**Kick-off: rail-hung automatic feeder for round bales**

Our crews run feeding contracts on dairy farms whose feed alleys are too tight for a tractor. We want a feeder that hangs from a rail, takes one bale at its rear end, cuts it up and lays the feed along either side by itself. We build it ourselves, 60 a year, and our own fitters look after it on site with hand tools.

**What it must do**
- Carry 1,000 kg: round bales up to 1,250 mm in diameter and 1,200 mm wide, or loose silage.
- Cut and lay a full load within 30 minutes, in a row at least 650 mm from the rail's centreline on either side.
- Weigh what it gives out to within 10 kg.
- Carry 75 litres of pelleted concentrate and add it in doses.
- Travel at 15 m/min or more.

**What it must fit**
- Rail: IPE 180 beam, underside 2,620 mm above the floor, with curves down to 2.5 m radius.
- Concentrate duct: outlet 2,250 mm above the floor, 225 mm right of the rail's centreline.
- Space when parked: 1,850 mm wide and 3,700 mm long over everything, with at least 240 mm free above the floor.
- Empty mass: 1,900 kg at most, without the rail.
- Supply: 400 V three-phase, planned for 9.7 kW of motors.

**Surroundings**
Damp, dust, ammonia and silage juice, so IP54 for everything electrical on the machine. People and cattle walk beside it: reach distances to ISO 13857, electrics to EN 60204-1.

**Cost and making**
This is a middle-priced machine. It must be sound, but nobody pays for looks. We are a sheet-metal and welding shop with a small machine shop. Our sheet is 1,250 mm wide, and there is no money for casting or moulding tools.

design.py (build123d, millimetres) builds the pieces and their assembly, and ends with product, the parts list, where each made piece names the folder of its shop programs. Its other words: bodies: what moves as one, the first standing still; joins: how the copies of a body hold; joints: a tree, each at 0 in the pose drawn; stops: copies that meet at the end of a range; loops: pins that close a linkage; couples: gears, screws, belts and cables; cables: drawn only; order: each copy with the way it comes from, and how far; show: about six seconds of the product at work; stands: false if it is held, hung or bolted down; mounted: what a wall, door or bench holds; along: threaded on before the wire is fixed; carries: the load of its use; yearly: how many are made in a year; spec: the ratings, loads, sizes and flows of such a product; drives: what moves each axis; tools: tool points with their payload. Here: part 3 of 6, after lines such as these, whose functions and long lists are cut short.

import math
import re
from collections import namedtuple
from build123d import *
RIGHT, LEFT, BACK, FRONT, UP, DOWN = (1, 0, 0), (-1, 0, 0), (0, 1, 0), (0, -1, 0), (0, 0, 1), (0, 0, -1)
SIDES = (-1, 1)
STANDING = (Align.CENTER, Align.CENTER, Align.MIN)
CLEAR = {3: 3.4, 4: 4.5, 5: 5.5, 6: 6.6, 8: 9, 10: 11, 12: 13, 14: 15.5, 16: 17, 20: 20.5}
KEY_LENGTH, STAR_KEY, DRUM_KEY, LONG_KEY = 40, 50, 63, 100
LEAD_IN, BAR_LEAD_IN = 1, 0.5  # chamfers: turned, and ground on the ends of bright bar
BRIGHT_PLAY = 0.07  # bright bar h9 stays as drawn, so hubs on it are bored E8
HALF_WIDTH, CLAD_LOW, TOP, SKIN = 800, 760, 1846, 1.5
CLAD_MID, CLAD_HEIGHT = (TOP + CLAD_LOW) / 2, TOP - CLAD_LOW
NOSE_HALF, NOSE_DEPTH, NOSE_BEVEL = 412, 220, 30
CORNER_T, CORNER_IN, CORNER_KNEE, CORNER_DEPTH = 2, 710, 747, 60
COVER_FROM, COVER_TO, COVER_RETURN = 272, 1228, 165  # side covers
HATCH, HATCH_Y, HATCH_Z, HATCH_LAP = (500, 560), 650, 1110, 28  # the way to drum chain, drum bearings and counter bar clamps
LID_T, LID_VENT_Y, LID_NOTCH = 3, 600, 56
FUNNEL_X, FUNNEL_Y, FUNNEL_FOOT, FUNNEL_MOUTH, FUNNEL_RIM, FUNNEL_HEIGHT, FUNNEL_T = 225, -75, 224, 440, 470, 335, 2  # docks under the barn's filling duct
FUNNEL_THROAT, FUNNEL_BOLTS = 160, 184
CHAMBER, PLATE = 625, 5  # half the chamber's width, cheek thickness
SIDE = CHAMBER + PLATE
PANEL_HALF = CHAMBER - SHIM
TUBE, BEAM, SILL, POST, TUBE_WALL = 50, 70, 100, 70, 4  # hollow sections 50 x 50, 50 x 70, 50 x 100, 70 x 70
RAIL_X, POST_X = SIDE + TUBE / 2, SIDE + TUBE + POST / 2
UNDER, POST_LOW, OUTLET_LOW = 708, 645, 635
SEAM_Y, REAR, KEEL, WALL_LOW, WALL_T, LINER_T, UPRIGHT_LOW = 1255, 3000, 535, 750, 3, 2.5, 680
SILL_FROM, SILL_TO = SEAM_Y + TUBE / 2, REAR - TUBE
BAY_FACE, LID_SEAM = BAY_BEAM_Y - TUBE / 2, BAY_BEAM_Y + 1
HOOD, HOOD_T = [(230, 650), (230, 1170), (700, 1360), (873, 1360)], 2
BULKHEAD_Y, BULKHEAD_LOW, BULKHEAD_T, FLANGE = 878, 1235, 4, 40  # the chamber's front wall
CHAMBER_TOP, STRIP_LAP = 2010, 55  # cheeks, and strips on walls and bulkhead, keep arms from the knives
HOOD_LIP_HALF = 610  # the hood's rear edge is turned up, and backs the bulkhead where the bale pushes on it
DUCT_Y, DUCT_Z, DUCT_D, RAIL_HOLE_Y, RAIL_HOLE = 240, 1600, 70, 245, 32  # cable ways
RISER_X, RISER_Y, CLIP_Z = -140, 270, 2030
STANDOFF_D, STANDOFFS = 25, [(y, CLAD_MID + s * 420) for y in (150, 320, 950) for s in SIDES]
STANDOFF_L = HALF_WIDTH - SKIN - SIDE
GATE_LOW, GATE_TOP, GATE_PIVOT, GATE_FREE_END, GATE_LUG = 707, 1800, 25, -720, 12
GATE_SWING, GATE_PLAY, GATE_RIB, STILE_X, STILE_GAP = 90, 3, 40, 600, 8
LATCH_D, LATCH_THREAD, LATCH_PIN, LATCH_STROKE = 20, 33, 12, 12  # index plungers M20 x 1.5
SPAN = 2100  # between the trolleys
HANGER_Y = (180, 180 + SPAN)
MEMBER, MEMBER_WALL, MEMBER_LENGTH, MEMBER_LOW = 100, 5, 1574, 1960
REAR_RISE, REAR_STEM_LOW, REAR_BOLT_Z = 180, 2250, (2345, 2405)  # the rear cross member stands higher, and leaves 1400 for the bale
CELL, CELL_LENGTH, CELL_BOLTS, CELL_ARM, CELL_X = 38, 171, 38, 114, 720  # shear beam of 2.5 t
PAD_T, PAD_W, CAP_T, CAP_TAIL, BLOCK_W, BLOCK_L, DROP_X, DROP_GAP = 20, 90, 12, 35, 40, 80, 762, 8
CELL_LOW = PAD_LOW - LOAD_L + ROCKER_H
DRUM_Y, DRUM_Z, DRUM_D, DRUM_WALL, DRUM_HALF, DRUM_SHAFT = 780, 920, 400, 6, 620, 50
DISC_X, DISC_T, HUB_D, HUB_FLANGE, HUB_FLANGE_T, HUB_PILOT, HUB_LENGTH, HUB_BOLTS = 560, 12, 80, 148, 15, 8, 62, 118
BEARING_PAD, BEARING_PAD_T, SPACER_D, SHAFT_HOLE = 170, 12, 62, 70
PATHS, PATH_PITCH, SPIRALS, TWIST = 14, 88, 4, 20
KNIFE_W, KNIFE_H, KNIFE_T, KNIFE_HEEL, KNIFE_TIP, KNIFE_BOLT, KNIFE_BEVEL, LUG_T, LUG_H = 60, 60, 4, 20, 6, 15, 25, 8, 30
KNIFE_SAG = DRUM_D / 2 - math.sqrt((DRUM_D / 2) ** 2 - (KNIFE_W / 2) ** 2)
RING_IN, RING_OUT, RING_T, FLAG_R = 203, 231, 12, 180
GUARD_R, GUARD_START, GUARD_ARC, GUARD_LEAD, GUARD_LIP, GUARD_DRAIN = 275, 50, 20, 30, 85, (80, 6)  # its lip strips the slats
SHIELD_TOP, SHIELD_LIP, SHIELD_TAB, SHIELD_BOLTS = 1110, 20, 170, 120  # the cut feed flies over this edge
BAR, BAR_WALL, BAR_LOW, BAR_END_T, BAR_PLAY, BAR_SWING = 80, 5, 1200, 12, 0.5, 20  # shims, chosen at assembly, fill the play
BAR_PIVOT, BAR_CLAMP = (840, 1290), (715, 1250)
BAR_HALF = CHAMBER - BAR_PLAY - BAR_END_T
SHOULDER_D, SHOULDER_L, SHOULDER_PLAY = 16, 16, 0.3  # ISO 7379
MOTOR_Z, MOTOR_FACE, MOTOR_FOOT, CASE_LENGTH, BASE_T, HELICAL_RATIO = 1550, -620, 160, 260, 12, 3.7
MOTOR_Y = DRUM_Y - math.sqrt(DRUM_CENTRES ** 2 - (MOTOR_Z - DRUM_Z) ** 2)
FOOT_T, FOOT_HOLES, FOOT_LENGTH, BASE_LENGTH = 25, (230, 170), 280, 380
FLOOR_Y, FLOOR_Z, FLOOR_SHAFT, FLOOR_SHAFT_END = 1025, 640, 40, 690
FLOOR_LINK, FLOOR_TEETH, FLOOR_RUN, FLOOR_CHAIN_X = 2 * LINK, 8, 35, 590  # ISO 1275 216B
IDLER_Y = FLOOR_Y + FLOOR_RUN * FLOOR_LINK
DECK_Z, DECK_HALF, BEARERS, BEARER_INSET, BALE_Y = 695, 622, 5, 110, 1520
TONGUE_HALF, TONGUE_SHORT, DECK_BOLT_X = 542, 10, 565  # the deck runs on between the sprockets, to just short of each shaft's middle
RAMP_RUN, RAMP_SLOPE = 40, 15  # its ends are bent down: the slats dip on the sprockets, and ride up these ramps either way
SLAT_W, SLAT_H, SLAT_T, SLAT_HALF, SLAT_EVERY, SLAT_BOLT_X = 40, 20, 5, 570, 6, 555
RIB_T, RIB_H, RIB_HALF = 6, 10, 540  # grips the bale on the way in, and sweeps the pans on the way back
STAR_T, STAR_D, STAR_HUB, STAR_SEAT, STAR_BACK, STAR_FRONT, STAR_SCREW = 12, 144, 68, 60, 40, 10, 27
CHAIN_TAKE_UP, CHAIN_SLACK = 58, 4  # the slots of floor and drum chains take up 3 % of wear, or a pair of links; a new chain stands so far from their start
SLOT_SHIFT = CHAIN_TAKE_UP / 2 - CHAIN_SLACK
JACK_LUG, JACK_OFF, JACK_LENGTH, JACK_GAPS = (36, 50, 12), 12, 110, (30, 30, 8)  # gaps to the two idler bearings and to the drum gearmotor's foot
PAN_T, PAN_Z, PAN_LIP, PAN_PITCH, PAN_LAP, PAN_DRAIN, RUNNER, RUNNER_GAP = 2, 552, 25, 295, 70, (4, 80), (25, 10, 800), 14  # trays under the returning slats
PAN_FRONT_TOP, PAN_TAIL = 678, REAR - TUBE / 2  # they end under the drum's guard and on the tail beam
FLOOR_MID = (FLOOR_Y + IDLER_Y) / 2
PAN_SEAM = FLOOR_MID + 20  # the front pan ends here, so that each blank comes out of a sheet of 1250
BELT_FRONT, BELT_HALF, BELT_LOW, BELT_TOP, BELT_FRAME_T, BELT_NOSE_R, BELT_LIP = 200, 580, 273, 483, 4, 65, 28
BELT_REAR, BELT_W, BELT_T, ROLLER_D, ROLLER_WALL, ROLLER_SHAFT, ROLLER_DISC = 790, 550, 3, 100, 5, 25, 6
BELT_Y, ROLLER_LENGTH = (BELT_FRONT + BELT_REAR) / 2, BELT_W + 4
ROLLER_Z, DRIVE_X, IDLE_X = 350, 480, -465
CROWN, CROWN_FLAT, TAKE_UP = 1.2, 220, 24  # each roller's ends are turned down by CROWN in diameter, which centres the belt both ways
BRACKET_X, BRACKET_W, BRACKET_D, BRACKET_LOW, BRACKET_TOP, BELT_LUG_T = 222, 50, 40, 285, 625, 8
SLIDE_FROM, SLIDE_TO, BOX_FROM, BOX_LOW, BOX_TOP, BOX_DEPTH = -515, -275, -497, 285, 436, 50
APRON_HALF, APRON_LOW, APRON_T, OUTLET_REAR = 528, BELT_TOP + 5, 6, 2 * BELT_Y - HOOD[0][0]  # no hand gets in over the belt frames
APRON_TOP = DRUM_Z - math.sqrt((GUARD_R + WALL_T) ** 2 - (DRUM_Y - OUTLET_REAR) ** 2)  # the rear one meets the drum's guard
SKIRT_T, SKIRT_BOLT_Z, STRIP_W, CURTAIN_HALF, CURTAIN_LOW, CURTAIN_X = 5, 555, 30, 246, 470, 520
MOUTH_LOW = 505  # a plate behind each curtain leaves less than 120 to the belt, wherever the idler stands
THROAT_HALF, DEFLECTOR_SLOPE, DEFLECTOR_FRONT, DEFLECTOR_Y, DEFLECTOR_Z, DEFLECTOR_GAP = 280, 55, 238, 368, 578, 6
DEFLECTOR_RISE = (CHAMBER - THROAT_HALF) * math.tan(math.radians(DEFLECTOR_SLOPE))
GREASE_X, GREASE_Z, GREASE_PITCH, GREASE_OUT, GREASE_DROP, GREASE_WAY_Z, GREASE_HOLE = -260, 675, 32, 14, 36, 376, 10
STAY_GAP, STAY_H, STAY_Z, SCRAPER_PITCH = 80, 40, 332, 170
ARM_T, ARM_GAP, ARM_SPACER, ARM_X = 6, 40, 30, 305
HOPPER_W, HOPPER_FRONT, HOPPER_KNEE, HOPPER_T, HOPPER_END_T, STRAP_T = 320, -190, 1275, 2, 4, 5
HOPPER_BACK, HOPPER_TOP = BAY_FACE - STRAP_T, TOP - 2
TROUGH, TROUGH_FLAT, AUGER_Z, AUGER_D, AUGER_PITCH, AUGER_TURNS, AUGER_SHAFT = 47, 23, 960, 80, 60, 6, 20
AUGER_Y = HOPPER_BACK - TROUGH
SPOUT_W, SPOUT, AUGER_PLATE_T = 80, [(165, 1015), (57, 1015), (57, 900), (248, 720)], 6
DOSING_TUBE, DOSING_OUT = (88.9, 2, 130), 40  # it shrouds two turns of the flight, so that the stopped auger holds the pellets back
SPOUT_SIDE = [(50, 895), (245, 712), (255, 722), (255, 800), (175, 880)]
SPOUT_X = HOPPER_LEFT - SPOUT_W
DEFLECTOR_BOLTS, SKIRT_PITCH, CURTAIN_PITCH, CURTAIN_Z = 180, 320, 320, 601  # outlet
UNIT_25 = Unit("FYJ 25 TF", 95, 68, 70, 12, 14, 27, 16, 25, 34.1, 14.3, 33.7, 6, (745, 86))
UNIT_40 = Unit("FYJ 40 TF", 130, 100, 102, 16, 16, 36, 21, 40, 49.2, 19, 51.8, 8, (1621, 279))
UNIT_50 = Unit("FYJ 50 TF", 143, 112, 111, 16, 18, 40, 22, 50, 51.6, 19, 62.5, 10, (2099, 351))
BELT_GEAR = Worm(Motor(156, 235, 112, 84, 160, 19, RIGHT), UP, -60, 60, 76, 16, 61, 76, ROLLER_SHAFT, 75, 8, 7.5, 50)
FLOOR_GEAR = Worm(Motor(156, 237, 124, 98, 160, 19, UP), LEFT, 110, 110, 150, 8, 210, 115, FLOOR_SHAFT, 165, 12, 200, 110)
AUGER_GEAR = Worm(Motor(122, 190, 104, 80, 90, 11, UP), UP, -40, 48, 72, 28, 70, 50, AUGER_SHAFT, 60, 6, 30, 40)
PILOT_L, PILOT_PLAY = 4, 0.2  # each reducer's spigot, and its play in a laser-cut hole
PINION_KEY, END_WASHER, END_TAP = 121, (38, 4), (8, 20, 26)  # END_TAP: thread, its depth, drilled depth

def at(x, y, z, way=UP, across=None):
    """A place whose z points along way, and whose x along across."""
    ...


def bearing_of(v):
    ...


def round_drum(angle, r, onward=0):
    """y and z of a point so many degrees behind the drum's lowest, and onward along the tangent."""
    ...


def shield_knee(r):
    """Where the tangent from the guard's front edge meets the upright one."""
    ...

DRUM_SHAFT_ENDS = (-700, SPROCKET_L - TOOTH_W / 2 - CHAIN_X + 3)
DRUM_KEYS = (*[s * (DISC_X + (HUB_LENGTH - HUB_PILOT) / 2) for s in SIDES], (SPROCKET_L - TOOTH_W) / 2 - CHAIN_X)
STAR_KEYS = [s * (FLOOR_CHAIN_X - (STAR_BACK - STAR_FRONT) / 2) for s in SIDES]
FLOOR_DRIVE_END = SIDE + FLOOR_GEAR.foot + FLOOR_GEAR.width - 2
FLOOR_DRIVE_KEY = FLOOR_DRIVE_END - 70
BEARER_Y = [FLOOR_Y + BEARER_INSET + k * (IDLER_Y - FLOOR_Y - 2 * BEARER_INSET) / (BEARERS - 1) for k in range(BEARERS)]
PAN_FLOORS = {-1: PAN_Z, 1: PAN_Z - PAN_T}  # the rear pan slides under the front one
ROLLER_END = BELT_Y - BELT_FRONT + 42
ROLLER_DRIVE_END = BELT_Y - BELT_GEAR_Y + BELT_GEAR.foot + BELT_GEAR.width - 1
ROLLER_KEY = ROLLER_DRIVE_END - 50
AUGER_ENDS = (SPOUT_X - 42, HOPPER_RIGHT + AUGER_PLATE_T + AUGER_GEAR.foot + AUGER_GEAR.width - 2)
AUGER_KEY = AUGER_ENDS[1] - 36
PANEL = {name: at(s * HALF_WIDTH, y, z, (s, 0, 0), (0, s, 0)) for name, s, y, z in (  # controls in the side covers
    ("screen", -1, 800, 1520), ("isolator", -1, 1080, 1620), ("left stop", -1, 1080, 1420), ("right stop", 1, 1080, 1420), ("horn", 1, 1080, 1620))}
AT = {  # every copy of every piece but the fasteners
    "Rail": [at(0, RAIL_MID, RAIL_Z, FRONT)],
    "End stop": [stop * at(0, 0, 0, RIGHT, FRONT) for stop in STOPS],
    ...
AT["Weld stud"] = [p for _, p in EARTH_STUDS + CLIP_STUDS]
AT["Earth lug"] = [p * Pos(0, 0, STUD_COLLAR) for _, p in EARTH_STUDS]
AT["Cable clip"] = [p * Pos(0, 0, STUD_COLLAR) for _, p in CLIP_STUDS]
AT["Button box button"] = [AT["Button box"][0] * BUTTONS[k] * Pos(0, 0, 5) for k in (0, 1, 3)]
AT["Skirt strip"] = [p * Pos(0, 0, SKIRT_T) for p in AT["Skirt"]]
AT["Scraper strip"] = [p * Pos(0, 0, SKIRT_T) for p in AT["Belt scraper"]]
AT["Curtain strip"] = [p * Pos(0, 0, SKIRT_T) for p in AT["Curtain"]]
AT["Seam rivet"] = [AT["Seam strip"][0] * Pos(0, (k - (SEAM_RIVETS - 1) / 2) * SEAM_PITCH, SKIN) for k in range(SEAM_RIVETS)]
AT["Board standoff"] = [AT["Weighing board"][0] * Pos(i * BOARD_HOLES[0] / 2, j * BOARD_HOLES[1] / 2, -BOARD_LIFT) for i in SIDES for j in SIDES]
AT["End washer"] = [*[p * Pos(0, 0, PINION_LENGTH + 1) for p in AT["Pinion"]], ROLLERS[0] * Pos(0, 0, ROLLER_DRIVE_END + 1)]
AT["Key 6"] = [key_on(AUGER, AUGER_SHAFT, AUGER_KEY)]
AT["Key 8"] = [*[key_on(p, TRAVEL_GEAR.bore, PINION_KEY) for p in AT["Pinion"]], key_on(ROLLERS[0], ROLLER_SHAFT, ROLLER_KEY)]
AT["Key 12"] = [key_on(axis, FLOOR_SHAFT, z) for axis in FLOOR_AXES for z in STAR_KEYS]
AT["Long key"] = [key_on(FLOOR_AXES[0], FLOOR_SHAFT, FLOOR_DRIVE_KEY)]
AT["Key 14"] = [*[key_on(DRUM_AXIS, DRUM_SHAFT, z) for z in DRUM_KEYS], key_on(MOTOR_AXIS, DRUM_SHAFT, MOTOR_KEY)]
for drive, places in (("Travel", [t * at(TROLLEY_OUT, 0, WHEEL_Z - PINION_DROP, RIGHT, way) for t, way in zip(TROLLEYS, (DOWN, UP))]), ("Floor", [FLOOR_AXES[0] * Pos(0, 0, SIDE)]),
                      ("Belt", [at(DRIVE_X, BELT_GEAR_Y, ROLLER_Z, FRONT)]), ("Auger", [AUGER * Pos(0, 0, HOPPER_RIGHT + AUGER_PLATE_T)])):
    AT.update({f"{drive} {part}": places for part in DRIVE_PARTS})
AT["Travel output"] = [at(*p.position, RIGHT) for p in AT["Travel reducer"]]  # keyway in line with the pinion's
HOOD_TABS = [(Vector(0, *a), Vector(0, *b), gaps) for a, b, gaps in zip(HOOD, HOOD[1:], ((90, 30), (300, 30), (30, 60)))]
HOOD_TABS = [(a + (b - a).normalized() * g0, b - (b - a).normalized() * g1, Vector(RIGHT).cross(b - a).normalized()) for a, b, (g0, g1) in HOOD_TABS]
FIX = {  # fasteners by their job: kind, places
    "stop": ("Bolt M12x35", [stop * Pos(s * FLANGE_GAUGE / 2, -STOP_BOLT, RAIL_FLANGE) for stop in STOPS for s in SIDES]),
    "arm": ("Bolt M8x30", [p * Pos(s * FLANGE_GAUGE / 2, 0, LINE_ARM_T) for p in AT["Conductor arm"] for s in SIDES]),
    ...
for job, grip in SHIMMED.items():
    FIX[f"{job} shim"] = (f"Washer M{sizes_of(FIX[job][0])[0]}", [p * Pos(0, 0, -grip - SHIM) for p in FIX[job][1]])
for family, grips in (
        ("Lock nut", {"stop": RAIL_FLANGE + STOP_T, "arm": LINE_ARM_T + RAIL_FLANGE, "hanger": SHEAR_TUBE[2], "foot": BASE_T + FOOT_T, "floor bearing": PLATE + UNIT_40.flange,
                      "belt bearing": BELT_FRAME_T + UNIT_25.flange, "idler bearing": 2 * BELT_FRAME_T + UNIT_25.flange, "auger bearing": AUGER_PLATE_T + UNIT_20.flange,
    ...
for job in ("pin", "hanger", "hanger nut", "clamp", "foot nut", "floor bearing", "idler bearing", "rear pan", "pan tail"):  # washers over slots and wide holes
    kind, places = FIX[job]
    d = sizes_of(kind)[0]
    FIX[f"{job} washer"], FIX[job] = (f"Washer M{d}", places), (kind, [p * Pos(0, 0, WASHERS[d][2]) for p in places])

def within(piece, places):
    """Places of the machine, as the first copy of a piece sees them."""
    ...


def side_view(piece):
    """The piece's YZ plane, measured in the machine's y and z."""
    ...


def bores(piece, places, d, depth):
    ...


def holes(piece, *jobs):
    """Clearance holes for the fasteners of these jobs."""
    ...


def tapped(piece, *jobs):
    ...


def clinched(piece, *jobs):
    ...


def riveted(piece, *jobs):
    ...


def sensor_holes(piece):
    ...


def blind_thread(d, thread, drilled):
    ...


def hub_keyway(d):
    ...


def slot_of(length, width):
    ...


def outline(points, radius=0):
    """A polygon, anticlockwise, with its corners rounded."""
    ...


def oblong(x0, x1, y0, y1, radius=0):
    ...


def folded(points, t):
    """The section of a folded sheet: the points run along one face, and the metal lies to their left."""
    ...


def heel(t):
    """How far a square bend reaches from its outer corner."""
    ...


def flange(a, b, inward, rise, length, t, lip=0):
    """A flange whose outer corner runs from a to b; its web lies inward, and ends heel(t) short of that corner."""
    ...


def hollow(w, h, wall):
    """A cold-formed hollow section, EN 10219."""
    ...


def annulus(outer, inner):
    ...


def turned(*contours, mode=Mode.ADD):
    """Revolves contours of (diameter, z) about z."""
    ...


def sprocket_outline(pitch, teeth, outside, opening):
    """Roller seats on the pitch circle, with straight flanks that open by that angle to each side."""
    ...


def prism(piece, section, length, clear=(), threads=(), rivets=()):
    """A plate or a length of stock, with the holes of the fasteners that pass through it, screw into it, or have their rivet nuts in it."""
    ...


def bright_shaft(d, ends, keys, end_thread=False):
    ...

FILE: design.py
def make_cell_block():
    with BuildPart() as block:
        Box(BLOCK_W, BLOCK_L, CELL_LOW - TOP - CAP_T, align=STANDING)
        with GridLocations(1, CELL_BOLTS, 1, 2):
            Hole(8)  # M16
    return block.part


def make_post_cap():
    front, wide = SKIN - HANGER_Y[0], DROP_X + 26 - SIDE
    with BuildPart() as cap:
        extrude(outline([(0, front), (TUBE + POST - 5, front), (wide, front + 50), (wide, CAP_TAIL), (0, CAP_TAIL)], 5), CAP_T / 2, both=True)
        with Locations((DROP_X - SIDE, 0)):
            Hole(10)
    return cap.part


# ======== Frame

def cheek(piece):
    clamp = Vector(*BAR_CLAMP) - Vector(*BAR_PIVOT)
    play = math.degrees((CLEAR[12] - 12) / 2 / clamp.length)
    with BuildPart() as plate:
        with BuildSketch(side_view(piece)):
            add(outline([(SKIN + TUBE, OUTLET_LOW), (720, OUTLET_LOW), (820, KEEL), (SEAM_Y, KEEL), (SEAM_Y, CHAMBER_TOP), (BULKHEAD_Y + 2, CHAMBER_TOP),
                         (BULKHEAD_Y + 2, TOP), (SKIN + TUBE, TOP)]))
            for centre, d in (((DRUM_Y, DRUM_Z), SHAFT_HOLE), ((DUCT_Y, DUCT_Z), DUCT_D), (BAR_PIVOT, SHOULDER_D + SHOULDER_PLAY)):
                with Locations(centre):
                    Circle(d / 2, mode=Mode.SUBTRACT)
            with Locations((FLOOR_Y, KEEL)):  # the floor shaft is lifted in here
                SlotCenterToCenter(2 * (FLOOR_Z - KEEL), FLOOR_SHAFT + 6, rotation=90, mode=Mode.SUBTRACT)
            with BuildLine(mode=Mode.PRIVATE) as sweep_of_clamp:
                CenterArc(BAR_PIVOT, clamp.length, bearing_of(clamp) - BAR_SWING + play, BAR_SWING - 2 * play)
            SlotArc(sweep_of_clamp.edges()[0], CLEAR[12], mode=Mode.SUBTRACT)
            if piece == "Left cheek":
                with Locations((MOTOR_Y - SLOT_SHIFT, MOTOR_Z)):
                    SlotCenterToCenter(CHAIN_TAKE_UP, DRUM_SHAFT + 10, mode=Mode.SUBTRACT)
            else:
                with Locations((FLOOR_Y, FLOOR_Z)):
                    Circle((FLOOR_GEAR.pilot + PILOT_PLAY) / 2, mode=Mode.SUBTRACT)
        extrude(amount=PLATE)
        holes(piece, "ring", "floor bearing", "floor gear", "hood", "shield", "bulkhead", "deflector")
        tapped(piece, "drum bearing")  # through pad and cheek together
        sensor_holes(piece)
    return plate.part


def make_left_cheek():
    return cheek("Left cheek")


def make_right_cheek():
    return cheek("Right cheek")


def make_side_member():
    with BuildPart() as member:
        with BuildSketch(side_view("Side member")):
            add(outline([(SEAM_Y, KEEL), (REAR - 60, KEEL), (REAR, KEEL + 60), (REAR, WALL_LOW), (SEAM_Y, WALL_LOW)]))
            with Locations((IDLER_Y + SLOT_SHIFT, FLOOR_Z)):
                SlotCenterToCenter(CHAIN_TAKE_UP, FLOOR_SHAFT + 6, mode=Mode.SUBTRACT)
                with GridLocations(UNIT_40.bolts, UNIT_40.bolts, 2, 2):
                    SlotCenterToCenter(CHAIN_TAKE_UP, CLEAR[14], mode=Mode.SUBTRACT)
            with Locations(*[(p.position.Y + SLOT_SHIFT, p.position.Z) for p in FIX["rear pan"][1][:3]]):  # the rear pan follows the idler shaft
                SlotCenterToCenter(CHAIN_TAKE_UP, CLEAR[6], mode=Mode.SUBTRACT)
        extrude(amount=PLATE)
        holes("Side member", "front pan")
    return member.part


def make_top_rail():
    with BuildPart() as rail:
        extrude(hollow(TUBE, BEAM, TUBE_WALL), SILL_TO - SKIN)
        riveted("Top rail", "wall strip")
        bores("Top rail", [Pos(-RAIL_X, RAIL_HOLE_Y + y, TOP) for y in (0, SPAN)], RAIL_HOLE, BEAM)  # the rail is the conduit to the rear
    return rail.part


def make_sill():
    return prism("Sill", hollow(TUBE, SILL, TUBE_WALL), SILL_TO - SILL_FROM, rivets=["wall"])


def make_middle_upright():
    return prism("Middle upright", hollow(TUBE, TUBE, TUBE_WALL), TOP - BEAM - UNDER, rivets=["wall"])


def make_end_upright():
    return prism("End upright", hollow(TUBE, TUBE, TUBE_WALL), TOP - UPRIGHT_LOW, rivets=["wall", "station"])


def make_left_post():
    return prism("Left post", hollow(POST, POST, TUBE_WALL), TOP - POST_LOW, rivets=["corner"])


def make_right_post():
    return prism("Right post", hollow(POST, POST, TUBE_WALL), TOP - POST_LOW, rivets=["corner"])


def make_rear_post():
    return prism("Rear post", hollow(POST, POST, TUBE_WALL), TOP + REAR_RISE - UNDER)


def make_front_beam():
    return prism("Front beam", hollow(TUBE, BEAM, TUBE_WALL), 2 * (SIDE + TUBE), rivets=["radar"])


def make_middle_beam():
    return prism("Middle beam", hollow(TUBE, BEAM, TUBE_WALL), 2 * CHAMBER, rivets=["hopper", "cabinet"])


def make_top_beam():
    return prism("Top beam", hollow(TUBE, BEAM, TUBE_WALL), 2 * CHAMBER, rivets=["hopper", "cabinet", "hopper lid", "bay lid"])


def make_outlet_beam():
    return prism("Outlet beam", hollow(TUBE, BEAM, TUBE_WALL), 2 * CHAMBER, rivets=["grease"])


def make_cross_beam():
    return prism("Cross beam", hollow(TUBE, BEAM, TUBE_WALL), 2 * CHAMBER)


def make_tail_beam():
    return prism("Tail beam", hollow(TUBE, BEAM, TUBE_WALL), 2 * CHAMBER, rivets=["radar", "pan tail"])


def make_end_bearer():
    return prism("End bearer", hollow(TUBE, BEAM, TUBE_WALL), 2 * CHAMBER, rivets=["deck"])


def make_motor_bearer():
    return prism("Motor bearer", hollow(MEMBER, MEMBER, TUBE_WALL), 2 * CHAMBER)


def make_motor_base():
    with BuildPart() as base:
        with BuildSketch():
            RectangleRounded(CASE_LENGTH - 20, BASE_LENGTH, 10)
            with GridLocations(FOOT_HOLES[1], FOOT_HOLES[0], 2, 2):  # the gearmotor slides to tension its chain
                SlotCenterToCenter(CHAIN_TAKE_UP, CLEAR[16], rotation=90, mode=Mode.SUBTRACT)
        extrude(amount=BASE_T)
    return base.part


def make_bearing_pad():
    with BuildPart() as pad:
        with BuildSketch():
            RectangleRounded(BEARING_PAD, BEARING_PAD, 15)
            Circle(SHAFT_HOLE / 2, mode=Mode.SUBTRACT)
        extrude(amount=BEARING_PAD_T)
        tapped("Bearing pad", "drum bearing")
    return pad.part


def make_cover_standoff():
    length = HALF_WIDTH - SKIN - SIDE
    with BuildPart() as standoff:
        Cylinder(STANDOFF_D / 2, length, align=STANDING)
        with Locations((0, 0, length)):
            blind_thread(*END_TAP)
    return standoff.part


def make_jack_lug():
    return prism("Jack lug", oblong(0, JACK_LUG[0], -JACK_LUG[1] / 2, JACK_LUG[1] / 2), JACK_LUG[2], threads=["jack"])


def make_hinge_lug():
    with BuildPart() as lug:
        extrude(oblong(-22, 22, -GATE_PIVOT, 22, 4), GATE_LUG)
        Hole(6)
    return lug.part


def make_latch_lug():
    with BuildPart() as lug:
        extrude(oblong(-62, 22, -GATE_PIVOT, 22, 4), GATE_LUG)
        Hole(LATCH_D / 2)  # M20 x 1.5
        sensor_holes("Latch lug")
    return lug.part


def make_gate():
    height, free, depth = GATE_TOP - GATE_LOW, GATE_FREE_END - RAIL_X, 2 * GATE_PIVOT
    with BuildPart() as gate:
        extrude(Plane.YZ * folded([(GATE_PIVOT, height), (-GATE_PIVOT, height), (-GATE_PIVOT, 0), (GATE_PIVOT, 0)], WALL_T), free + heel(WALL_T))
        flange((free, -GATE_PIVOT, 12), (free, -GATE_PIVOT, height - 12), RIGHT, BACK, depth, WALL_T)
        for z in (0, height - WALL_T):  # heels that meet the upright when the gate stands open
            extrude(Plane.XY.offset(z) * outline([(0, -14), (16, -14), (GATE_PIVOT, 0), (GATE_PIVOT, GATE_PIVOT), (0, GATE_PIVOT)]), WALL_T)
        Cylinder((SHOULDER_D + SHOULDER_PLAY) / 2, height, align=STANDING, mode=Mode.SUBTRACT)
        extrude(Pos(-2 * RAIL_X, 0) * slot_of(LATCH_PIN + 6, LATCH_PIN + 0.6), height, mode=Mode.SUBTRACT)
    return gate.part


def make_gate_stile():
    return prism("Gate stile", hollow(GATE_RIB, GATE_RIB, TUBE_WALL), GATE_TOP - GATE_LOW - 2 * STILE_GAP)


def make_gate_rail():
    return prism("Gate rail", hollow(GATE_RIB, GATE_RIB, TUBE_WALL), 2 * STILE_X - GATE_RIB)


def make_lower_guard():
    faces = (GUARD_R, GUARD_R + WALL_T)
    with BuildPart() as guard:
        with BuildSketch(side_view("Lower guard")):
            with BuildLine():
                for r in faces:
                    ThreePointArc(*[round_drum(angle, r) for angle in (-GUARD_START, 0, GUARD_ARC)])
                for angle, run in ((-GUARD_START, -GUARD_LEAD), (GUARD_ARC, GUARD_LIP)):
                    Polyline(round_drum(angle, faces[0]), *[round_drum(angle, r, run) for r in faces], round_drum(angle, faces[1]))
            make_face()
        extrude(amount=CHAMBER, both=True)
        with Locations((0, 0, -GUARD_R)), GridLocations(2 * PATH_PITCH, 1, PATHS // 2, 1):  # juice and wash water run out here
            Box(*GUARD_DRAIN, 4 * WALL_T, mode=Mode.SUBTRACT)
    return guard.part


def make_apron():
    return prism("Apron", oblong(-APRON_HALF, APRON_HALF, 0, APRON_TOP - APRON_LOW, 3), APRON_T, threads=["skirt"])


def make_belt_lug():
    with BuildPart() as lug:
        extrude(oblong(0, HOOD[0][0] - BELT_FRONT + BRACKET_D, KEEL - OUTLET_LOW, 0), BELT_LUG_T / 2, both=True)
        holes("Belt lug", "bracket")
    return lug.part


# ======== Chamber and outlet

def make_chamber_wall():
    return prism("Chamber wall", side_view("Chamber wall") * oblong(SEAM_Y, REAR, WALL_LOW, TOP, 3), LINER_T, clear=["wall", "wall strip"])


def make_wall_strip():
    return prism("Wall strip", side_view("Wall strip") * oblong(SEAM_Y + 2, REAR - TUBE, TOP - STRIP_LAP, CHAMBER_TOP, 3), BULKHEAD_T, clear=["wall strip"])


def make_bulkhead_strip():
    return prism("Bulkhead strip", oblong(-PANEL_HALF, PANEL_HALF, -STRIP_LAP, CHAMBER_TOP - TOP, 3), BULKHEAD_T, clear=["bulkhead strip"])


def make_floor_plate():
    half = (BEARER_Y[-1] - BEARER_Y[0] + TUBE) / 2 + WALL_T
    tip, drop = (IDLER_Y - FLOOR_Y) / 2 - TONGUE_SHORT, RAMP_RUN * math.tan(math.radians(RAMP_SLOPE))
    with BuildPart() as floor:
        with BuildSketch():
            Rectangle(2 * DECK_HALF, 2 * (half - heel(WALL_T) - 1))
        extrude(amount=-WALL_T)
        extrude(Plane.YZ * folded([(tip, -drop), (tip - RAMP_RUN, 0), (RAMP_RUN - tip, 0), (-tip, -drop)], WALL_T), TONGUE_HALF, both=True)
        for e in SIDES:
            for s in SIDES:
                flange((s * (TONGUE_HALF + 6), e * half, 0), (s * DECK_HALF, e * half, 0), (0, -e, 0), DOWN, 45, WALL_T)
        holes("Floor plate", "deck")
    return floor.part


def pan(piece, e):
    """Half of the tray that guards the chains. It follows the slats' ribs round the sprockets, so that they lift what falls into it back on to the floor.
    e: the way to its closed end."""
    floor, low = PAN_FLOORS[e], -PAN_T
    reach = FLOOR_Z - floor
    end, bevel = FLOOR_MID + e * ((IDLER_Y - FLOOR_Y) / 2 + reach), round((2 - math.sqrt(2)) * reach)
    corner = [(end - e * bevel, floor), (end, floor + bevel)]
    if e < 0:
        section = [(PAN_SEAM, floor), *corner, (end, PAN_FRONT_TOP)]
    else:
        section = [(PAN_TAIL, DECK_Z + PAN_T), (end, DECK_Z + PAN_T), *corner[::-1], (PAN_SEAM - PAN_LAP, floor), (PAN_SEAM - PAN_LAP, floor - PAN_LIP)]
    with BuildPart() as tray:
        extrude(side_view(piece) * folded(section, PAN_T), PANEL_HALF - heel(PAN_T), both=True)
        for s in SIDES:
            x, inward = s * PANEL_HALF, (-s, 0, 0)
            flange((x, e * 12, low), (x, e * RUNNER[2], low), inward, UP, FLANGE, PAN_T)
            if e < 0:  # tabs close the slots that the drive shaft comes in by
                flange(*[(x, FLOOR_Y - FLOOR_MID + k * 26, low) for k in SIDES], inward, UP, PAN_LIP, PAN_T)
        if e < 0:  # room for a bolt of the floor reducer
            with Locations(*within(piece, [at(CHAMBER, end + bevel / 2, floor + bevel / 2, (0, 1, 1))])):
                Box(22, 30, 4 * PAN_T, mode=Mode.SUBTRACT)
        else:  # the tail slides under its screws as the chains are taken up
            for screw in within(piece, FIX["pan tail washer"][1]):
                extrude(screw * Pos(0, -SLOT_SHIFT) * Rot(0, 0, 90) * slot_of(CHAIN_TAKE_UP + CLEAR[6], CLEAR[6]), -PAN_T, mode=Mode.SUBTRACT)
        with Locations((0, e * RUNNER[2] / 2, 0)), GridLocations(PAN_PITCH, PAN_PITCH, 4, 3):
            Box(*PAN_DRAIN, 4 * PAN_T, mode=Mode.SUBTRACT)
        clinched(piece, piece.lower())
    return tray.part


def make_chain_runner():
    return prism("Chain runner", oblong(-RUNNER[0] / 2, RUNNER[0] / 2, -RUNNER[1] / 2, RUNNER[1] / 2), RUNNER[2])


def make_front_pan():
    return pan("Front pan", -1)


def make_rear_pan():
    return pan("Rear pan", 1)

def make_hood():
    rear, top = HOOD[-1]
    with BuildPart() as hood:
        extrude(side_view("Hood") * folded([(rear - heel(HOOD_T), top), *HOOD[-2::-1]], HOOD_T), PANEL_HALF - heel(HOOD_T), both=True)
        flange(*[Vector(s * HOOD_LIP_HALF, rear, top - HOOD_T) - AT["Hood"][0].position for s in SIDES], FRONT, UP, FLANGE, HOOD_T)
        for s in SIDES:
            for a, b, out in HOOD_TABS:
                shift = Vector(s * PANEL_HALF, 0, 0) - out * HOOD_T - AT["Hood"][0].position
                flange(a + shift, b + shift, (-s, 0, 0), out, FLANGE, HOOD_T)
        with Locations((SPOUT_X + SPOUT_W / 2, 0, UNDER - HOOD[1][1])):  # the concentrate spout passes through
            Box(SPOUT_W + 18, 20, 125, align=STANDING, mode=Mode.SUBTRACT)
        holes("Hood", "hood")
    return hood.part


def make_drum_shield():
    face = DRUM_Y - GUARD_R
    section = [round_drum(-GUARD_START, GUARD_R, -GUARD_LEAD - 2), shield_knee(GUARD_R), (face, SHIELD_TOP - SHIELD_LIP), (face - SHIELD_LIP, SHIELD_TOP)]
    with BuildPart() as shield:
        extrude(side_view("Drum shield") * folded(section, HOOD_T), PANEL_HALF - heel(HOOD_T), both=True)
        for s in SIDES:
            flange(*[(s * PANEL_HALF, -GUARD_R, e * SHIELD_TAB / 2) for e in SIDES], (-s, 0, 0), FRONT, FLANGE, HOOD_T)
        holes("Drum shield", "shield")
    return shield.part


def make_bulkhead():
    with BuildPart() as wall:
        extrude(Plane.YZ * folded([(0, BULKHEAD_LOW - TOP), (0, 0), (-FLANGE, 0)], BULKHEAD_T), PANEL_HALF - heel(BULKHEAD_T), both=True)
        for s in SIDES:
            flange((s * PANEL_HALF, 0, HOOD[-1][1] + 10 - TOP), (s * PANEL_HALF, 0, -15), (-s, 0, 0), FRONT, FLANGE, BULKHEAD_T)
        holes("Bulkhead", "bulkhead")
        clinched("Bulkhead", "lid rear", "bulkhead strip")
    return wall.part


def make_right_deflector():
    reach, mouth, r = CHAMBER - THROAT_HALF, CURTAIN_X - HOOD_T - THROAT_HALF, GUARD_R + WALL_T + DEFLECTOR_GAP
    section = folded([(mouth, FLANGE), (mouth, 0), (0, 0), (reach, DEFLECTOR_RISE), (reach, DEFLECTOR_RISE + FLANGE)], HOOD_T)
    slope, rear = Plane((0, -DEFLECTOR_Y, 0), BACK, (DEFLECTOR_RISE, 0, -reach)), 2 * BELT_Y - DEFLECTOR_FRONT
    edge = [round_drum(angle, r) for angle in (0, -0.4 * GUARD_START, -0.7 * GUARD_START, -GUARD_START)] + [shield_knee(r), (DRUM_Y - r, TOP), (DRUM_Y, TOP)]
    with BuildPart() as deflector:
        extrude(Plane.XZ.offset(DEFLECTOR_Y - rear) * section, rear - DEFLECTOR_FRONT, dir=FRONT)
        extrude(slope * outline([(y, (z - DEFLECTOR_Z) / slope.y_dir.Z) for y, z in edge]), FLANGE, both=True, mode=Mode.SUBTRACT)  # it follows guard and shield
        holes("Right deflector", "deflector")
        clinched("Right deflector", "curtain")
    return deflector.part


def make_left_deflector():
    right = make_right_deflector()
    with BuildPart() as deflector:
        add(right)
        mirror(about=Plane.YZ, mode=Mode.REPLACE)
    return deflector.part


def make_skirt():
    return prism("Skirt", oblong(-APRON_HALF, APRON_HALF, ROLLER_Z + ROLLER_D / 2 + BELT_T + 1 - SKIRT_BOLT_Z, STRIP_W / 2), SKIRT_T, clear=["skirt"])


def make_skirt_strip():
    return prism("Skirt strip", oblong(10 - APRON_HALF, APRON_HALF - 10, -STRIP_W / 2, STRIP_W / 2, 3), WALL_T, clear=["skirt"])


def make_mouth_plate():
    return prism("Mouth plate", oblong(-CURTAIN_HALF, CURTAIN_HALF, MOUTH_LOW - CURTAIN_Z, STRIP_W / 2, 3), WALL_T, clear=["curtain"])


def make_curtain():
    return prism("Curtain", oblong(-CURTAIN_HALF, CURTAIN_HALF, CURTAIN_LOW - CURTAIN_Z, STRIP_W / 2), SKIRT_T, clear=["curtain"])


def make_curtain_strip():
    return prism("Curtain strip", oblong(-CURTAIN_HALF, CURTAIN_HALF, -STRIP_W / 2, STRIP_W / 2, 3), WALL_T, clear=["curtain"])


# ======== Knife drum and counter bar

HUB_OUTSIDE = [(HUB_D - 2 * LEAD_IN, -HUB_PILOT), (HUB_D, LEAD_IN - HUB_PILOT), (HUB_D, 0), (HUB_FLANGE, 0), (HUB_FLANGE, HUB_FLANGE_T), (HUB_D, HUB_FLANGE_T),
               (HUB_D, HUB_LENGTH - LEAD_IN), (HUB_D - 2 * LEAD_IN, HUB_LENGTH)]
SPACER_LENGTH = SIDE + BEARING_PAD_T + UNIT_50.middle - UNIT_50.short - DISC_X - HUB_LENGTH
SPACER_OUTSIDE = [(SPACER_D, 0), (SPACER_D, SPACER_LENGTH)]
KNIFE_EDGES = [((KNIFE_W / 2, KNIFE_HEEL), (KNIFE_TIP / 2, KNIFE_H)), ((-KNIFE_TIP / 2, KNIFE_H), (-KNIFE_W / 2, KNIFE_HEEL))]


def through_bore(d, outside):
    """A bore with a lead-in at each end of that outer contour."""
    z0, z1 = outside[0][1], outside[-1][1]
    return [(d + 2 * LEAD_IN, z0), (d, z0 + LEAD_IN), (d, z1 - LEAD_IN), (d + 2 * LEAD_IN, z1)]


HUB_INSIDE, SPACER_INSIDE = through_bore(DRUM_SHAFT + BRIGHT_PLAY, HUB_OUTSIDE), through_bore(DRUM_SHAFT + 0.2, SPACER_OUTSIDE)


def make_drum_tube():
    with BuildPart() as tube:
        extrude(annulus(DRUM_D, DRUM_D - 2 * DRUM_WALL), DRUM_HALF, both=True)
    return tube.part


def make_drum_disc():
    return prism("Drum disc", annulus(DRUM_D - 2 * DRUM_WALL - 0.4, HUB_D + 0.3), DISC_T, threads=["hub"])


def make_drum_flag():
    with BuildPart() as flag:
        with BuildSketch():
            Circle(DRUM_D / 2 - DRUM_WALL)
            add(oblong(-20, 20, FLAG_R - 12, DRUM_D), mode=Mode.INTERSECT)
        extrude(amount=LUG_T)
    return flag.part


def make_drum_hub():
    with BuildPart() as hub:
        turned(HUB_OUTSIDE, HUB_INSIDE[::-1])
        hub_keyway(DRUM_SHAFT)
        holes("Drum hub", "hub")
    return hub.part


def make_drum_spacer():
    with BuildPart() as spacer:
        turned(SPACER_OUTSIDE, SPACER_INSIDE[::-1])
    return spacer.part


SHAFTS = {  # bright bar h9: diameter, ends, keyways
    "Drum shaft": (DRUM_SHAFT, DRUM_SHAFT_ENDS, [(z, DRUM_KEY) for z in DRUM_KEYS]),
    "Floor drive shaft": (FLOOR_SHAFT, (-FLOOR_SHAFT_END, FLOOR_DRIVE_END), [*[(z, STAR_KEY) for z in STAR_KEYS], (FLOOR_DRIVE_KEY, LONG_KEY)]),
    "Floor idler shaft": (FLOOR_SHAFT, (-FLOOR_SHAFT_END, FLOOR_SHAFT_END), [(z, STAR_KEY) for z in STAR_KEYS]),
    "Belt drive shaft": (ROLLER_SHAFT, (-ROLLER_END, ROLLER_DRIVE_END), [(ROLLER_KEY, KEY_LENGTH)]),
    "Belt idler shaft": (ROLLER_SHAFT, (-ROLLER_END, ROLLER_END), []),
    "Auger shaft": (AUGER_SHAFT, AUGER_ENDS, [(AUGER_KEY, KEY_LENGTH)]),
}


def make_drum_shaft():
    return bright_shaft(*SHAFTS["Drum shaft"])


def seated(points, saddle=True):
    """The outline of a knife or lug with its bolt's place KNIFE_BOLT above the origin; its foot straddles the drum."""
    with BuildSketch() as shape:
        add(outline([(-KNIFE_W / 2, -KNIFE_SAG), (KNIFE_W / 2, -KNIFE_SAG), *points]))
        if saddle:
            with BuildLine():
                ThreePointArc((-KNIFE_W / 2, -KNIFE_SAG), (0, 0), (KNIFE_W / 2, -KNIFE_SAG))
                Polyline((KNIFE_W / 2, -KNIFE_SAG), (0, -KNIFE_H), (-KNIFE_W / 2, -KNIFE_SAG))
            make_face(mode=Mode.SUBTRACT)
    return shape.sketch


def lug(saddle):
    with BuildPart() as part:
        extrude(seated([(KNIFE_W / 2, 8), (14, LUG_H), (-14, LUG_H), (-KNIFE_W / 2, 8)], saddle), -LUG_T)
        with Locations((0, KNIFE_BOLT)):
            Hole(4)
    return part.part


def make_knife_lug():
    return lug(saddle=True)


def make_counter_lug():
    return lug(saddle=False)


def make_knife():
    run = 2 * KNIFE_T / math.tan(math.radians(KNIFE_BEVEL))
    with BuildPart() as knife:
        extrude(seated([p for edge in KNIFE_EDGES for p in edge]), KNIFE_T)
        for a, b in KNIFE_EDGES:
            along = (Vector(*b) - Vector(*a)).normalized()
            extrude(Plane(Vector(*a), Vector(UP).cross(along), along) * outline([(0, 0), (run, 2 * KNIFE_T), (-1, 2 * KNIFE_T)]), KNIFE_H, both=True, mode=Mode.SUBTRACT)
        with Locations((0, KNIFE_BOLT)):
            Hole(4.2)
    return knife.part


def make_anti_wrap_ring():
    with BuildPart() as half:
        extrude(annulus(2 * RING_OUT, 2 * RING_IN), RING_T)
        split(bisect_by=Plane.YZ.offset(0.5))
        tapped("Anti-wrap ring", "ring")
    return half.part


def make_counter_bar():
    return prism("Counter bar", hollow(BAR, BAR, BAR_WALL), 2 * BAR_HALF)


def make_bar_end():
    (py, pz), (cy, cz), low, rim = BAR_PIVOT, BAR_CLAMP, BAR_LOW - 8, 22
    with BuildPart() as end:
        with BuildSketch(side_view("Bar end")):
            add(outline([(cy + 10, low), (py - 5, low), (py + rim, pz - rim), (py + rim, pz + rim), (cy + 30, pz + 5), (cy - rim, cz + 12), (cy - rim, cz - 12)], 12))
            with Locations(BAR_PIVOT, BAR_CLAMP):
                Circle(6, mode=Mode.SUBTRACT)
        extrude(amount=BAR_END_T)
    return end.part


# ======== Floor conveyor

STAR_OUTSIDE = [(STAR_HUB - 2 * LEAD_IN, -STAR_BACK), (STAR_HUB, LEAD_IN - STAR_BACK), (STAR_HUB, -STAR_T / 2), (STAR_SEAT - 0.2, -STAR_T / 2),
                (STAR_SEAT - 0.2, STAR_FRONT - LEAD_IN), (STAR_SEAT - 2 * LEAD_IN, STAR_FRONT)]
STAR_INSIDE = through_bore(FLOOR_SHAFT + BRIGHT_PLAY, STAR_OUTSIDE)


def make_floor_drive_shaft():
    return bright_shaft(*SHAFTS["Floor drive shaft"])


def make_floor_idler_shaft():
    return bright_shaft(*SHAFTS["Floor idler shaft"])


def make_floor_sprocket():
    with BuildPart() as star:
        extrude(sprocket_outline(FLOOR_LINK, FLOOR_TEETH, STAR_D, 32), STAR_T / 2, both=True)
        Hole(STAR_SEAT / 2)
    return star.part


def make_sprocket_hub():
    with BuildPart() as hub:
        turned(STAR_OUTSIDE, STAR_INSIDE[::-1])
        hub_keyway(FLOOR_SHAFT)
        with Locations(at(0, 0, -STAR_SCREW, BACK)):
            Cylinder(4, STAR_HUB, align=STANDING, mode=Mode.SUBTRACT)
    return hub.part


def make_slat():
    with BuildPart() as slat:
        with BuildSketch():
            add(oblong(-SLAT_W / 2, SLAT_W / 2, 0, SLAT_H))
            add(oblong(SLAT_T - SLAT_W / 2, SLAT_W / 2 - SLAT_T, SLAT_T, SLAT_H), mode=Mode.SUBTRACT)
        extrude(amount=SLAT_HALF, both=True)
        holes("Slat", "slat")
    return slat.part


def make_slat_rib():
    with BuildPart() as rib:
        extrude(oblong(-RIB_T / 2, RIB_T / 2, -RIB_H, 0), RIB_HALF, both=True)
    return rib.part


# ======== Cross belt

def belt_frame(piece, e):
    """A side of the belt unit; e is the way that its outer face looks along y."""
    t, low, top = BELT_FRAME_T, BELT_LOW - ROLLER_Z, BELT_TOP - ROLLER_Z
    with BuildPart() as frame:
        with BuildSketch(Plane.XZ) as web:
            add(oblong(-BELT_HALF, BELT_HALF, low, top - heel(t)))
            fillet(web.vertices().group_by(Axis.Y)[0], BELT_NOSE_R)
            with Locations((DRIVE_X, 0)):
                Circle(20, mode=Mode.SUBTRACT)
            with Locations((IDLE_X, 0)):
                SlotCenterToCenter(TAKE_UP, 34, mode=Mode.SUBTRACT)
                with GridLocations(UNIT_25.bolts, UNIT_25.bolts, 2, 2):
                    SlotCenterToCenter(TAKE_UP, CLEAR[10], mode=Mode.SUBTRACT)
            with Locations((DRIVE_X, 0)), GridLocations(UNIT_25.bolts, UNIT_25.bolts, 2, 2):
                Circle(CLEAR[10] / 2, mode=Mode.SUBTRACT)
        extrude(amount=e * t)
        flange((-BELT_HALF, 0, top), (BELT_HALF, 0, top), DOWN, (0, -e, 0), BELT_LIP, t)
        holes(piece, "bed", "torque")
        tapped(piece, "junction")
        bores(piece, AT["Line grommet"], GREASE_HOLE, BELT_FRAME_T + WALL_T)
        sensor_holes(piece)
    return frame.part


def make_front_belt_frame():
    return belt_frame("Front belt frame", -1)


def make_rear_belt_frame():
    return belt_frame("Rear belt frame", 1)


def make_slide_bed():
    half, gap = (BELT_REAR - BELT_FRONT) / 2 - BELT_FRAME_T, ROLLER_D / 2 + 15
    with BuildPart() as bed:
        extrude(Plane.YZ.offset(IDLE_X + gap) * folded([(half, -88), (half, 0), (-half, 0), (-half, -88)], WALL_T), DRIVE_X - IDLE_X - 2 * gap)
        holes("Slide bed", "bed", "torque", "junction")
        bores("Slide bed", AT["Line grommet"], GREASE_HOLE, BELT_FRAME_T + WALL_T)
    return bed.part


def make_bed_stay():
    half = (BELT_REAR - BELT_FRONT) / 2 - BELT_FRAME_T - WALL_T
    return prism("Bed stay", oblong(-half, half, -STAY_H / 2, STAY_H / 2), -APRON_T, threads=["scraper"])


def make_belt_scraper():
    return prism("Belt scraper", oblong(-BELT_W / 2, BELT_W / 2, ROLLER_Z - ROLLER_D / 2 - STAY_Z, STAY_H / 2), SKIRT_T, clear=["scraper"])


def make_scraper_strip():
    return prism("Scraper strip", oblong(-BELT_W / 2, BELT_W / 2, -STRIP_W / 2, STRIP_W / 2, 3), WALL_T, clear=["scraper"])


def make_belt_bracket():
    return prism("Belt bracket", hollow(BRACKET_W, BRACKET_D, TUBE_WALL), BRACKET_TOP - BRACKET_LOW, clear=["bracket", "take-up"], rivets=["bed"])


def make_front_take_up():
    t, x0, x1, low, top = BELT_FRAME_T, SLIDE_FROM - IDLE_X, SLIDE_TO - IDLE_X, BOX_LOW + 8 - ROLLER_Z, BOX_TOP - CORNER_T - ROLLER_Z
    with BuildPart() as slide:
        with BuildSketch(Plane.XZ):
            add(oblong(x0, x1 - heel(t), low, top - heel(t)))
            Circle(20, mode=Mode.SUBTRACT)
        extrude(amount=t)
        flange((x1, 0, low), (x1, 0, 20), LEFT, FRONT, BOX_DEPTH - 6, t)  # the take-up screw pushes here
        flange((BOX_FROM - IDLE_X, 0, top), (x1 - 14, 0, top), DOWN, FRONT, BOX_DEPTH - 6, t)
        holes("Front take-up", "idler bearing")
        clinched("Front take-up", "take-up cover")
    return slide.part


def make_rear_take_up():
    front = make_front_take_up()
    with BuildPart() as slide:
        add(front)
        mirror(about=Plane.XZ, mode=Mode.REPLACE)
    return slide.part


def make_take_up_cover():
    low, top = BOX_LOW - ROLLER_Z, BOX_TOP - ROLLER_Z
    with BuildPart() as cover:
        extrude(Plane.YZ * folded([(-2, top), (-BOX_DEPTH, top), (-BOX_DEPTH, low), (-2, low)], CORNER_T), (SLIDE_TO - BOX_FROM) / 2, both=True)
        holes("Take-up cover", "take-up cover")
    return cover.part


ROLLER_BORE = ROLLER_D - 2 * ROLLER_WALL
ROLLER_OUTSIDE = [(ROLLER_D - CROWN, -ROLLER_LENGTH / 2), (ROLLER_D, -CROWN_FLAT / 2), (ROLLER_D, CROWN_FLAT / 2), (ROLLER_D - CROWN, ROLLER_LENGTH / 2)]


def make_roller_tube():
    with BuildPart() as tube:
        turned(ROLLER_OUTSIDE, [(ROLLER_BORE, ROLLER_LENGTH / 2), (ROLLER_BORE, -ROLLER_LENGTH / 2)])
    return tube.part


def make_roller_disc():
    with BuildPart() as disc:
        extrude(annulus(ROLLER_BORE - 0.4, ROLLER_SHAFT + 0.2), ROLLER_DISC / 2, both=True)
    return disc.part


def make_belt_drive_shaft():
    return bright_shaft(*SHAFTS["Belt drive shaft"], end_thread=True)


def make_belt_idler_shaft():
    return bright_shaft(*SHAFTS["Belt idler shaft"])


def make_torque_arm():
    big, small, reach = 51, 24, DRIVE_X - ARM_X
    touch = Vector(0, 1).rotate(Axis.Z, math.degrees(math.asin((big - small) / reach)))
    a, b = touch * big, touch * small - Vector(reach, 0)
    with BuildPart() as arm:
        with BuildSketch():
            with BuildLine():
                ThreePointArc((a.X, -a.Y), (big, 0), a)
                Line(a, b)
                ThreePointArc(b, (-reach - small, 0), (b.X, -b.Y))
                Line((b.X, -b.Y), (a.X, -a.Y))
            make_face()
            Circle((BELT_GEAR.pilot + PILOT_PLAY) / 2, mode=Mode.SUBTRACT)
        extrude(amount=ARM_T)
        holes("Torque arm", "belt gear", "torque")
    return arm.part


def make_arm_spacer():
    return prism("Arm spacer", annulus(ARM_SPACER, CLEAR[10]), ARM_GAP)


def make_end_washer():
    return prism("End washer", annulus(END_WASHER[0], CLEAR[END_TAP[0]]), END_WASHER[1])


# ======== Concentrate hopper

def make_hopper_front():
    low = AUGER_Z - TROUGH
    with BuildPart() as sheet:
        section = folded([(HOPPER_FRONT, HOPPER_TOP), (HOPPER_FRONT, HOPPER_KNEE), (AUGER_Y - TROUGH_FLAT, low), (AUGER_Y, low)], HOPPER_T)
        extrude(side_view("Hopper front") * section, HOPPER_W / 2, both=True)
    return sheet.part


def make_hopper_back():
    with BuildPart() as sheet:
        extrude(Plane.YZ * folded([(0, -TROUGH), (TROUGH_FLAT, -TROUGH), (TROUGH, -TROUGH_FLAT), (TROUGH, HOPPER_TOP - AUGER_Z)], HOPPER_T), HOPPER_W / 2, both=True)
    return sheet.part


def hopper_end(piece, foot, d):
    head = [(HOPPER_BACK + 15, 1060), (HOPPER_BACK, 1075), (HOPPER_BACK, HOPPER_TOP), (HOPPER_FRONT - 5, HOPPER_TOP), (HOPPER_FRONT - 5, HOPPER_KNEE - 3), (50, 955)]
    with BuildPart() as end:
        with BuildSketch(side_view(piece)):
            add(outline(head + foot, 3))
            with Locations((AUGER_Y, AUGER_Z)):
                Circle(d / 2, mode=Mode.SUBTRACT)
        extrude(amount=HOPPER_END_T)
        clinched(piece, "auger plate")
    return end.part


def make_hopper_outlet_end():
    return hopper_end("Hopper outlet end", SPOUT_SIDE, DOSING_TUBE[0] + 0.3)


def make_hopper_drive_end():
    return hopper_end("Hopper drive end", [(50, 870), (HOPPER_BACK + 15, 870)], AUGER_D + 3)


def make_hopper_strap():
    return prism("Hopper strap", oblong(-HOPPER_W / 2 - 40, HOPPER_W / 2 + 40, -25, 25, 5), STRAP_T, clear=["hopper"])


def make_spout():
    return prism("Spout", side_view("Spout") * folded(SPOUT, HOPPER_T), SPOUT_W)


def make_spout_side():
    with BuildPart() as side:
        with BuildSketch(side_view("Spout side")):
            add(outline([*SPOUT_SIDE, (SPOUT_SIDE[-1][0], SPOUT[0][1] + 7), (SPOUT_SIDE[0][0], SPOUT[0][1] + 7)], 3))
            with Locations((AUGER_Y, AUGER_Z)):
                Circle(AUGER_SHAFT / 2 + 1, mode=Mode.SUBTRACT)
        extrude(amount=AUGER_PLATE_T)
        holes("Spout side", "auger bearing")
    return side.part


def make_dosing_tube():
    d, wall, length = DOSING_TUBE
    return prism("Dosing tube", annulus(d, d - 2 * wall), length)


def make_auger_plate():
    with BuildPart() as plate:
        extrude(oblong(-55, 55, -84, 84, 12), AUGER_PLATE_T)
        Hole((AUGER_GEAR.pilot + PILOT_PLAY) / 2)
        holes("Auger plate", "auger gear", "auger plate")
    return plate.part


def make_auger_shaft():
    return bright_shaft(*SHAFTS["Auger shaft"])


# ======== Cladding

def make_centre_cover():
    face, top = NOSE_HALF - NOSE_BEVEL, CLAD_HEIGHT / 2
    half = [(face, 0), (NOSE_HALF, NOSE_BEVEL), (NOSE_HALF, NOSE_DEPTH - 3)]
    with BuildPart() as cover:
        extrude(folded([(s * x, y) for s in SIDES for x, y in half[::s]], SKIN), top, both=True)
        for e in SIDES:
            with Locations((0, 0, e * top)):  # bend reliefs at the corners
                Box(2 * face - 6, 2 * SKIN, 2 * heel(SKIN), mode=Mode.SUBTRACT)
                with GridLocations(2 * face - 12, 1, 2, 1):
                    Box(6, 2 * SKIN, 2 * heel(SKIN) + 8, mode=Mode.SUBTRACT)
            flange((9 - face, 0, e * top), (face - 9, 0, e * top), (0, 0, -e), BACK, 24, SKIN)
        holes("Centre cover", "nose")
        clinched("Centre cover", "lid front")
    return cover.part


def make_front_panel():
    with BuildPart() as panel:
        extrude(folded([(-SKIN, -FLANGE), (-SKIN, 0), (CORNER_KNEE - NOSE_HALF - 5, 0)], SKIN), CLAD_HEIGHT / 2, both=True)
        holes("Front panel", "corner")
        clinched("Front panel", "nose")
    return panel.part


def make_corner_post():
    wide = SIDE + STANDOFF_L + CORNER_T - CORNER_IN
    with BuildPart() as post:
        extrude(folded([(0, -CORNER_T), (CORNER_KNEE - CORNER_IN, -CORNER_T), (wide, CORNER_DEPTH), (wide, COVER_FROM - 2)], CORNER_T), CLAD_HEIGHT / 2, both=True)
        holes("Corner post", "corner", "cover")
    return post.part


def side_cover(piece, s, floor):
    """floor: the length of the lower flange, which leaves room for the floor drive on the right."""
    length, height = COVER_TO - COVER_FROM, CLAD_HEIGHT + SKIN
    with BuildPart() as cover:
        with BuildSketch(Plane.YZ):
            add(oblong(0, length - heel(SKIN), heel(SKIN), height - heel(SKIN)))
            with Locations((length - 150, 400)), GridLocations(1, 20, 1, 6):  # cooling air
                SlotOverall(160, 7, mode=Mode.SUBTRACT)
            with Locations((HATCH_Y - COVER_FROM, HATCH_Z - CLAD_LOW)):
                RectangleRounded(*HATCH, 20, mode=Mode.SUBTRACT)
        extrude(amount=-s * SKIN)
        flange((0, 0, height), (0, length - 6, height), DOWN, (-s, 0, 0), COVER_RETURN, SKIN)
        flange((0, 0, 0), (0, floor, 0), UP, (-s, 0, 0), COVER_RETURN, SKIN)
        flange((0, length, 6), (0, length, height - BEAM - 5), FRONT, (-s, 0, 0), HALF_WIDTH - SIDE - TUBE - 10, SKIN)
        for z, front, depth in ((0, SKIN + POST, COVER_RETURN), (CLAD_HEIGHT, HANGER_Y[0] + CAP_TAIL, HALF_WIDTH - SIDE - TUBE)):  # tongues shut the chain's room behind the corner post
            extrude(Plane.XY.offset(z) * oblong(-s * 8, -s * depth, front + 15 - COVER_FROM, 0), SKIN)
        holes(piece, "cover")
        clinched(piece, "hatch")
        bores(piece, PANEL.values(), 22.4, 5)  # IEC 60947-5-1 panel holes
    return cover.part


def make_left_cover():
    return side_cover("Left cover", -1, COVER_TO - COVER_FROM - 6)


def make_right_cover():
    return side_cover("Right cover", 1, FLOOR_Y - COVER_FROM)


def make_service_hatch():
    w, h = (side / 2 + HATCH_LAP for side in HATCH)
    return prism("Service hatch", oblong(-w, w, -h, h, 10), SKIN, clear=["hatch"])


def make_hopper_lid():
    half = [(NOSE_HALF - NOSE_BEVEL, -NOSE_DEPTH), (NOSE_HALF, NOSE_BEVEL - NOSE_DEPTH), (NOSE_HALF, 0), (SIDE - 2, 0), (SIDE - 2, LID_SEAM - 2)]
    with BuildPart() as lid:
        extrude(outline([(s * x, y) for s in (1, -1) for x, y in half[::s]], 3), LID_T)
        with Locations((FUNNEL_X, FUNNEL_Y)):
            Hole(FUNNEL_THROAT / 2)
        holes("Hopper lid", "lid front", "hopper lid", "funnel")
    return lid.part


def make_bay_lid():
    with BuildPart() as lid:
        with BuildSketch():
            add(oblong(2 - SIDE, SIDE - 2, 0, BULKHEAD_Y - 2 - LID_SEAM, 3))
            with Locations((0, LID_VENT_Y - LID_SEAM)), GridLocations(260, 24, 4, 10):  # air comes in under the nose, cools cabinet and drum motor, and leaves here
                SlotOverall(200, 8, mode=Mode.SUBTRACT)
            with Locations((RISER_X, 0)):  # tipped up over the bulkhead's strip, the lid draws back off the cables
                Rectangle(LID_NOTCH, 2 * (RISER_Y - LID_SEAM), mode=Mode.SUBTRACT)
        extrude(amount=SKIN)
        bores("Bay lid", AT["Lid grommet"], DUCT_D, SKIN)
        holes("Bay lid", "bay lid", "lid rear")
    return lid.part
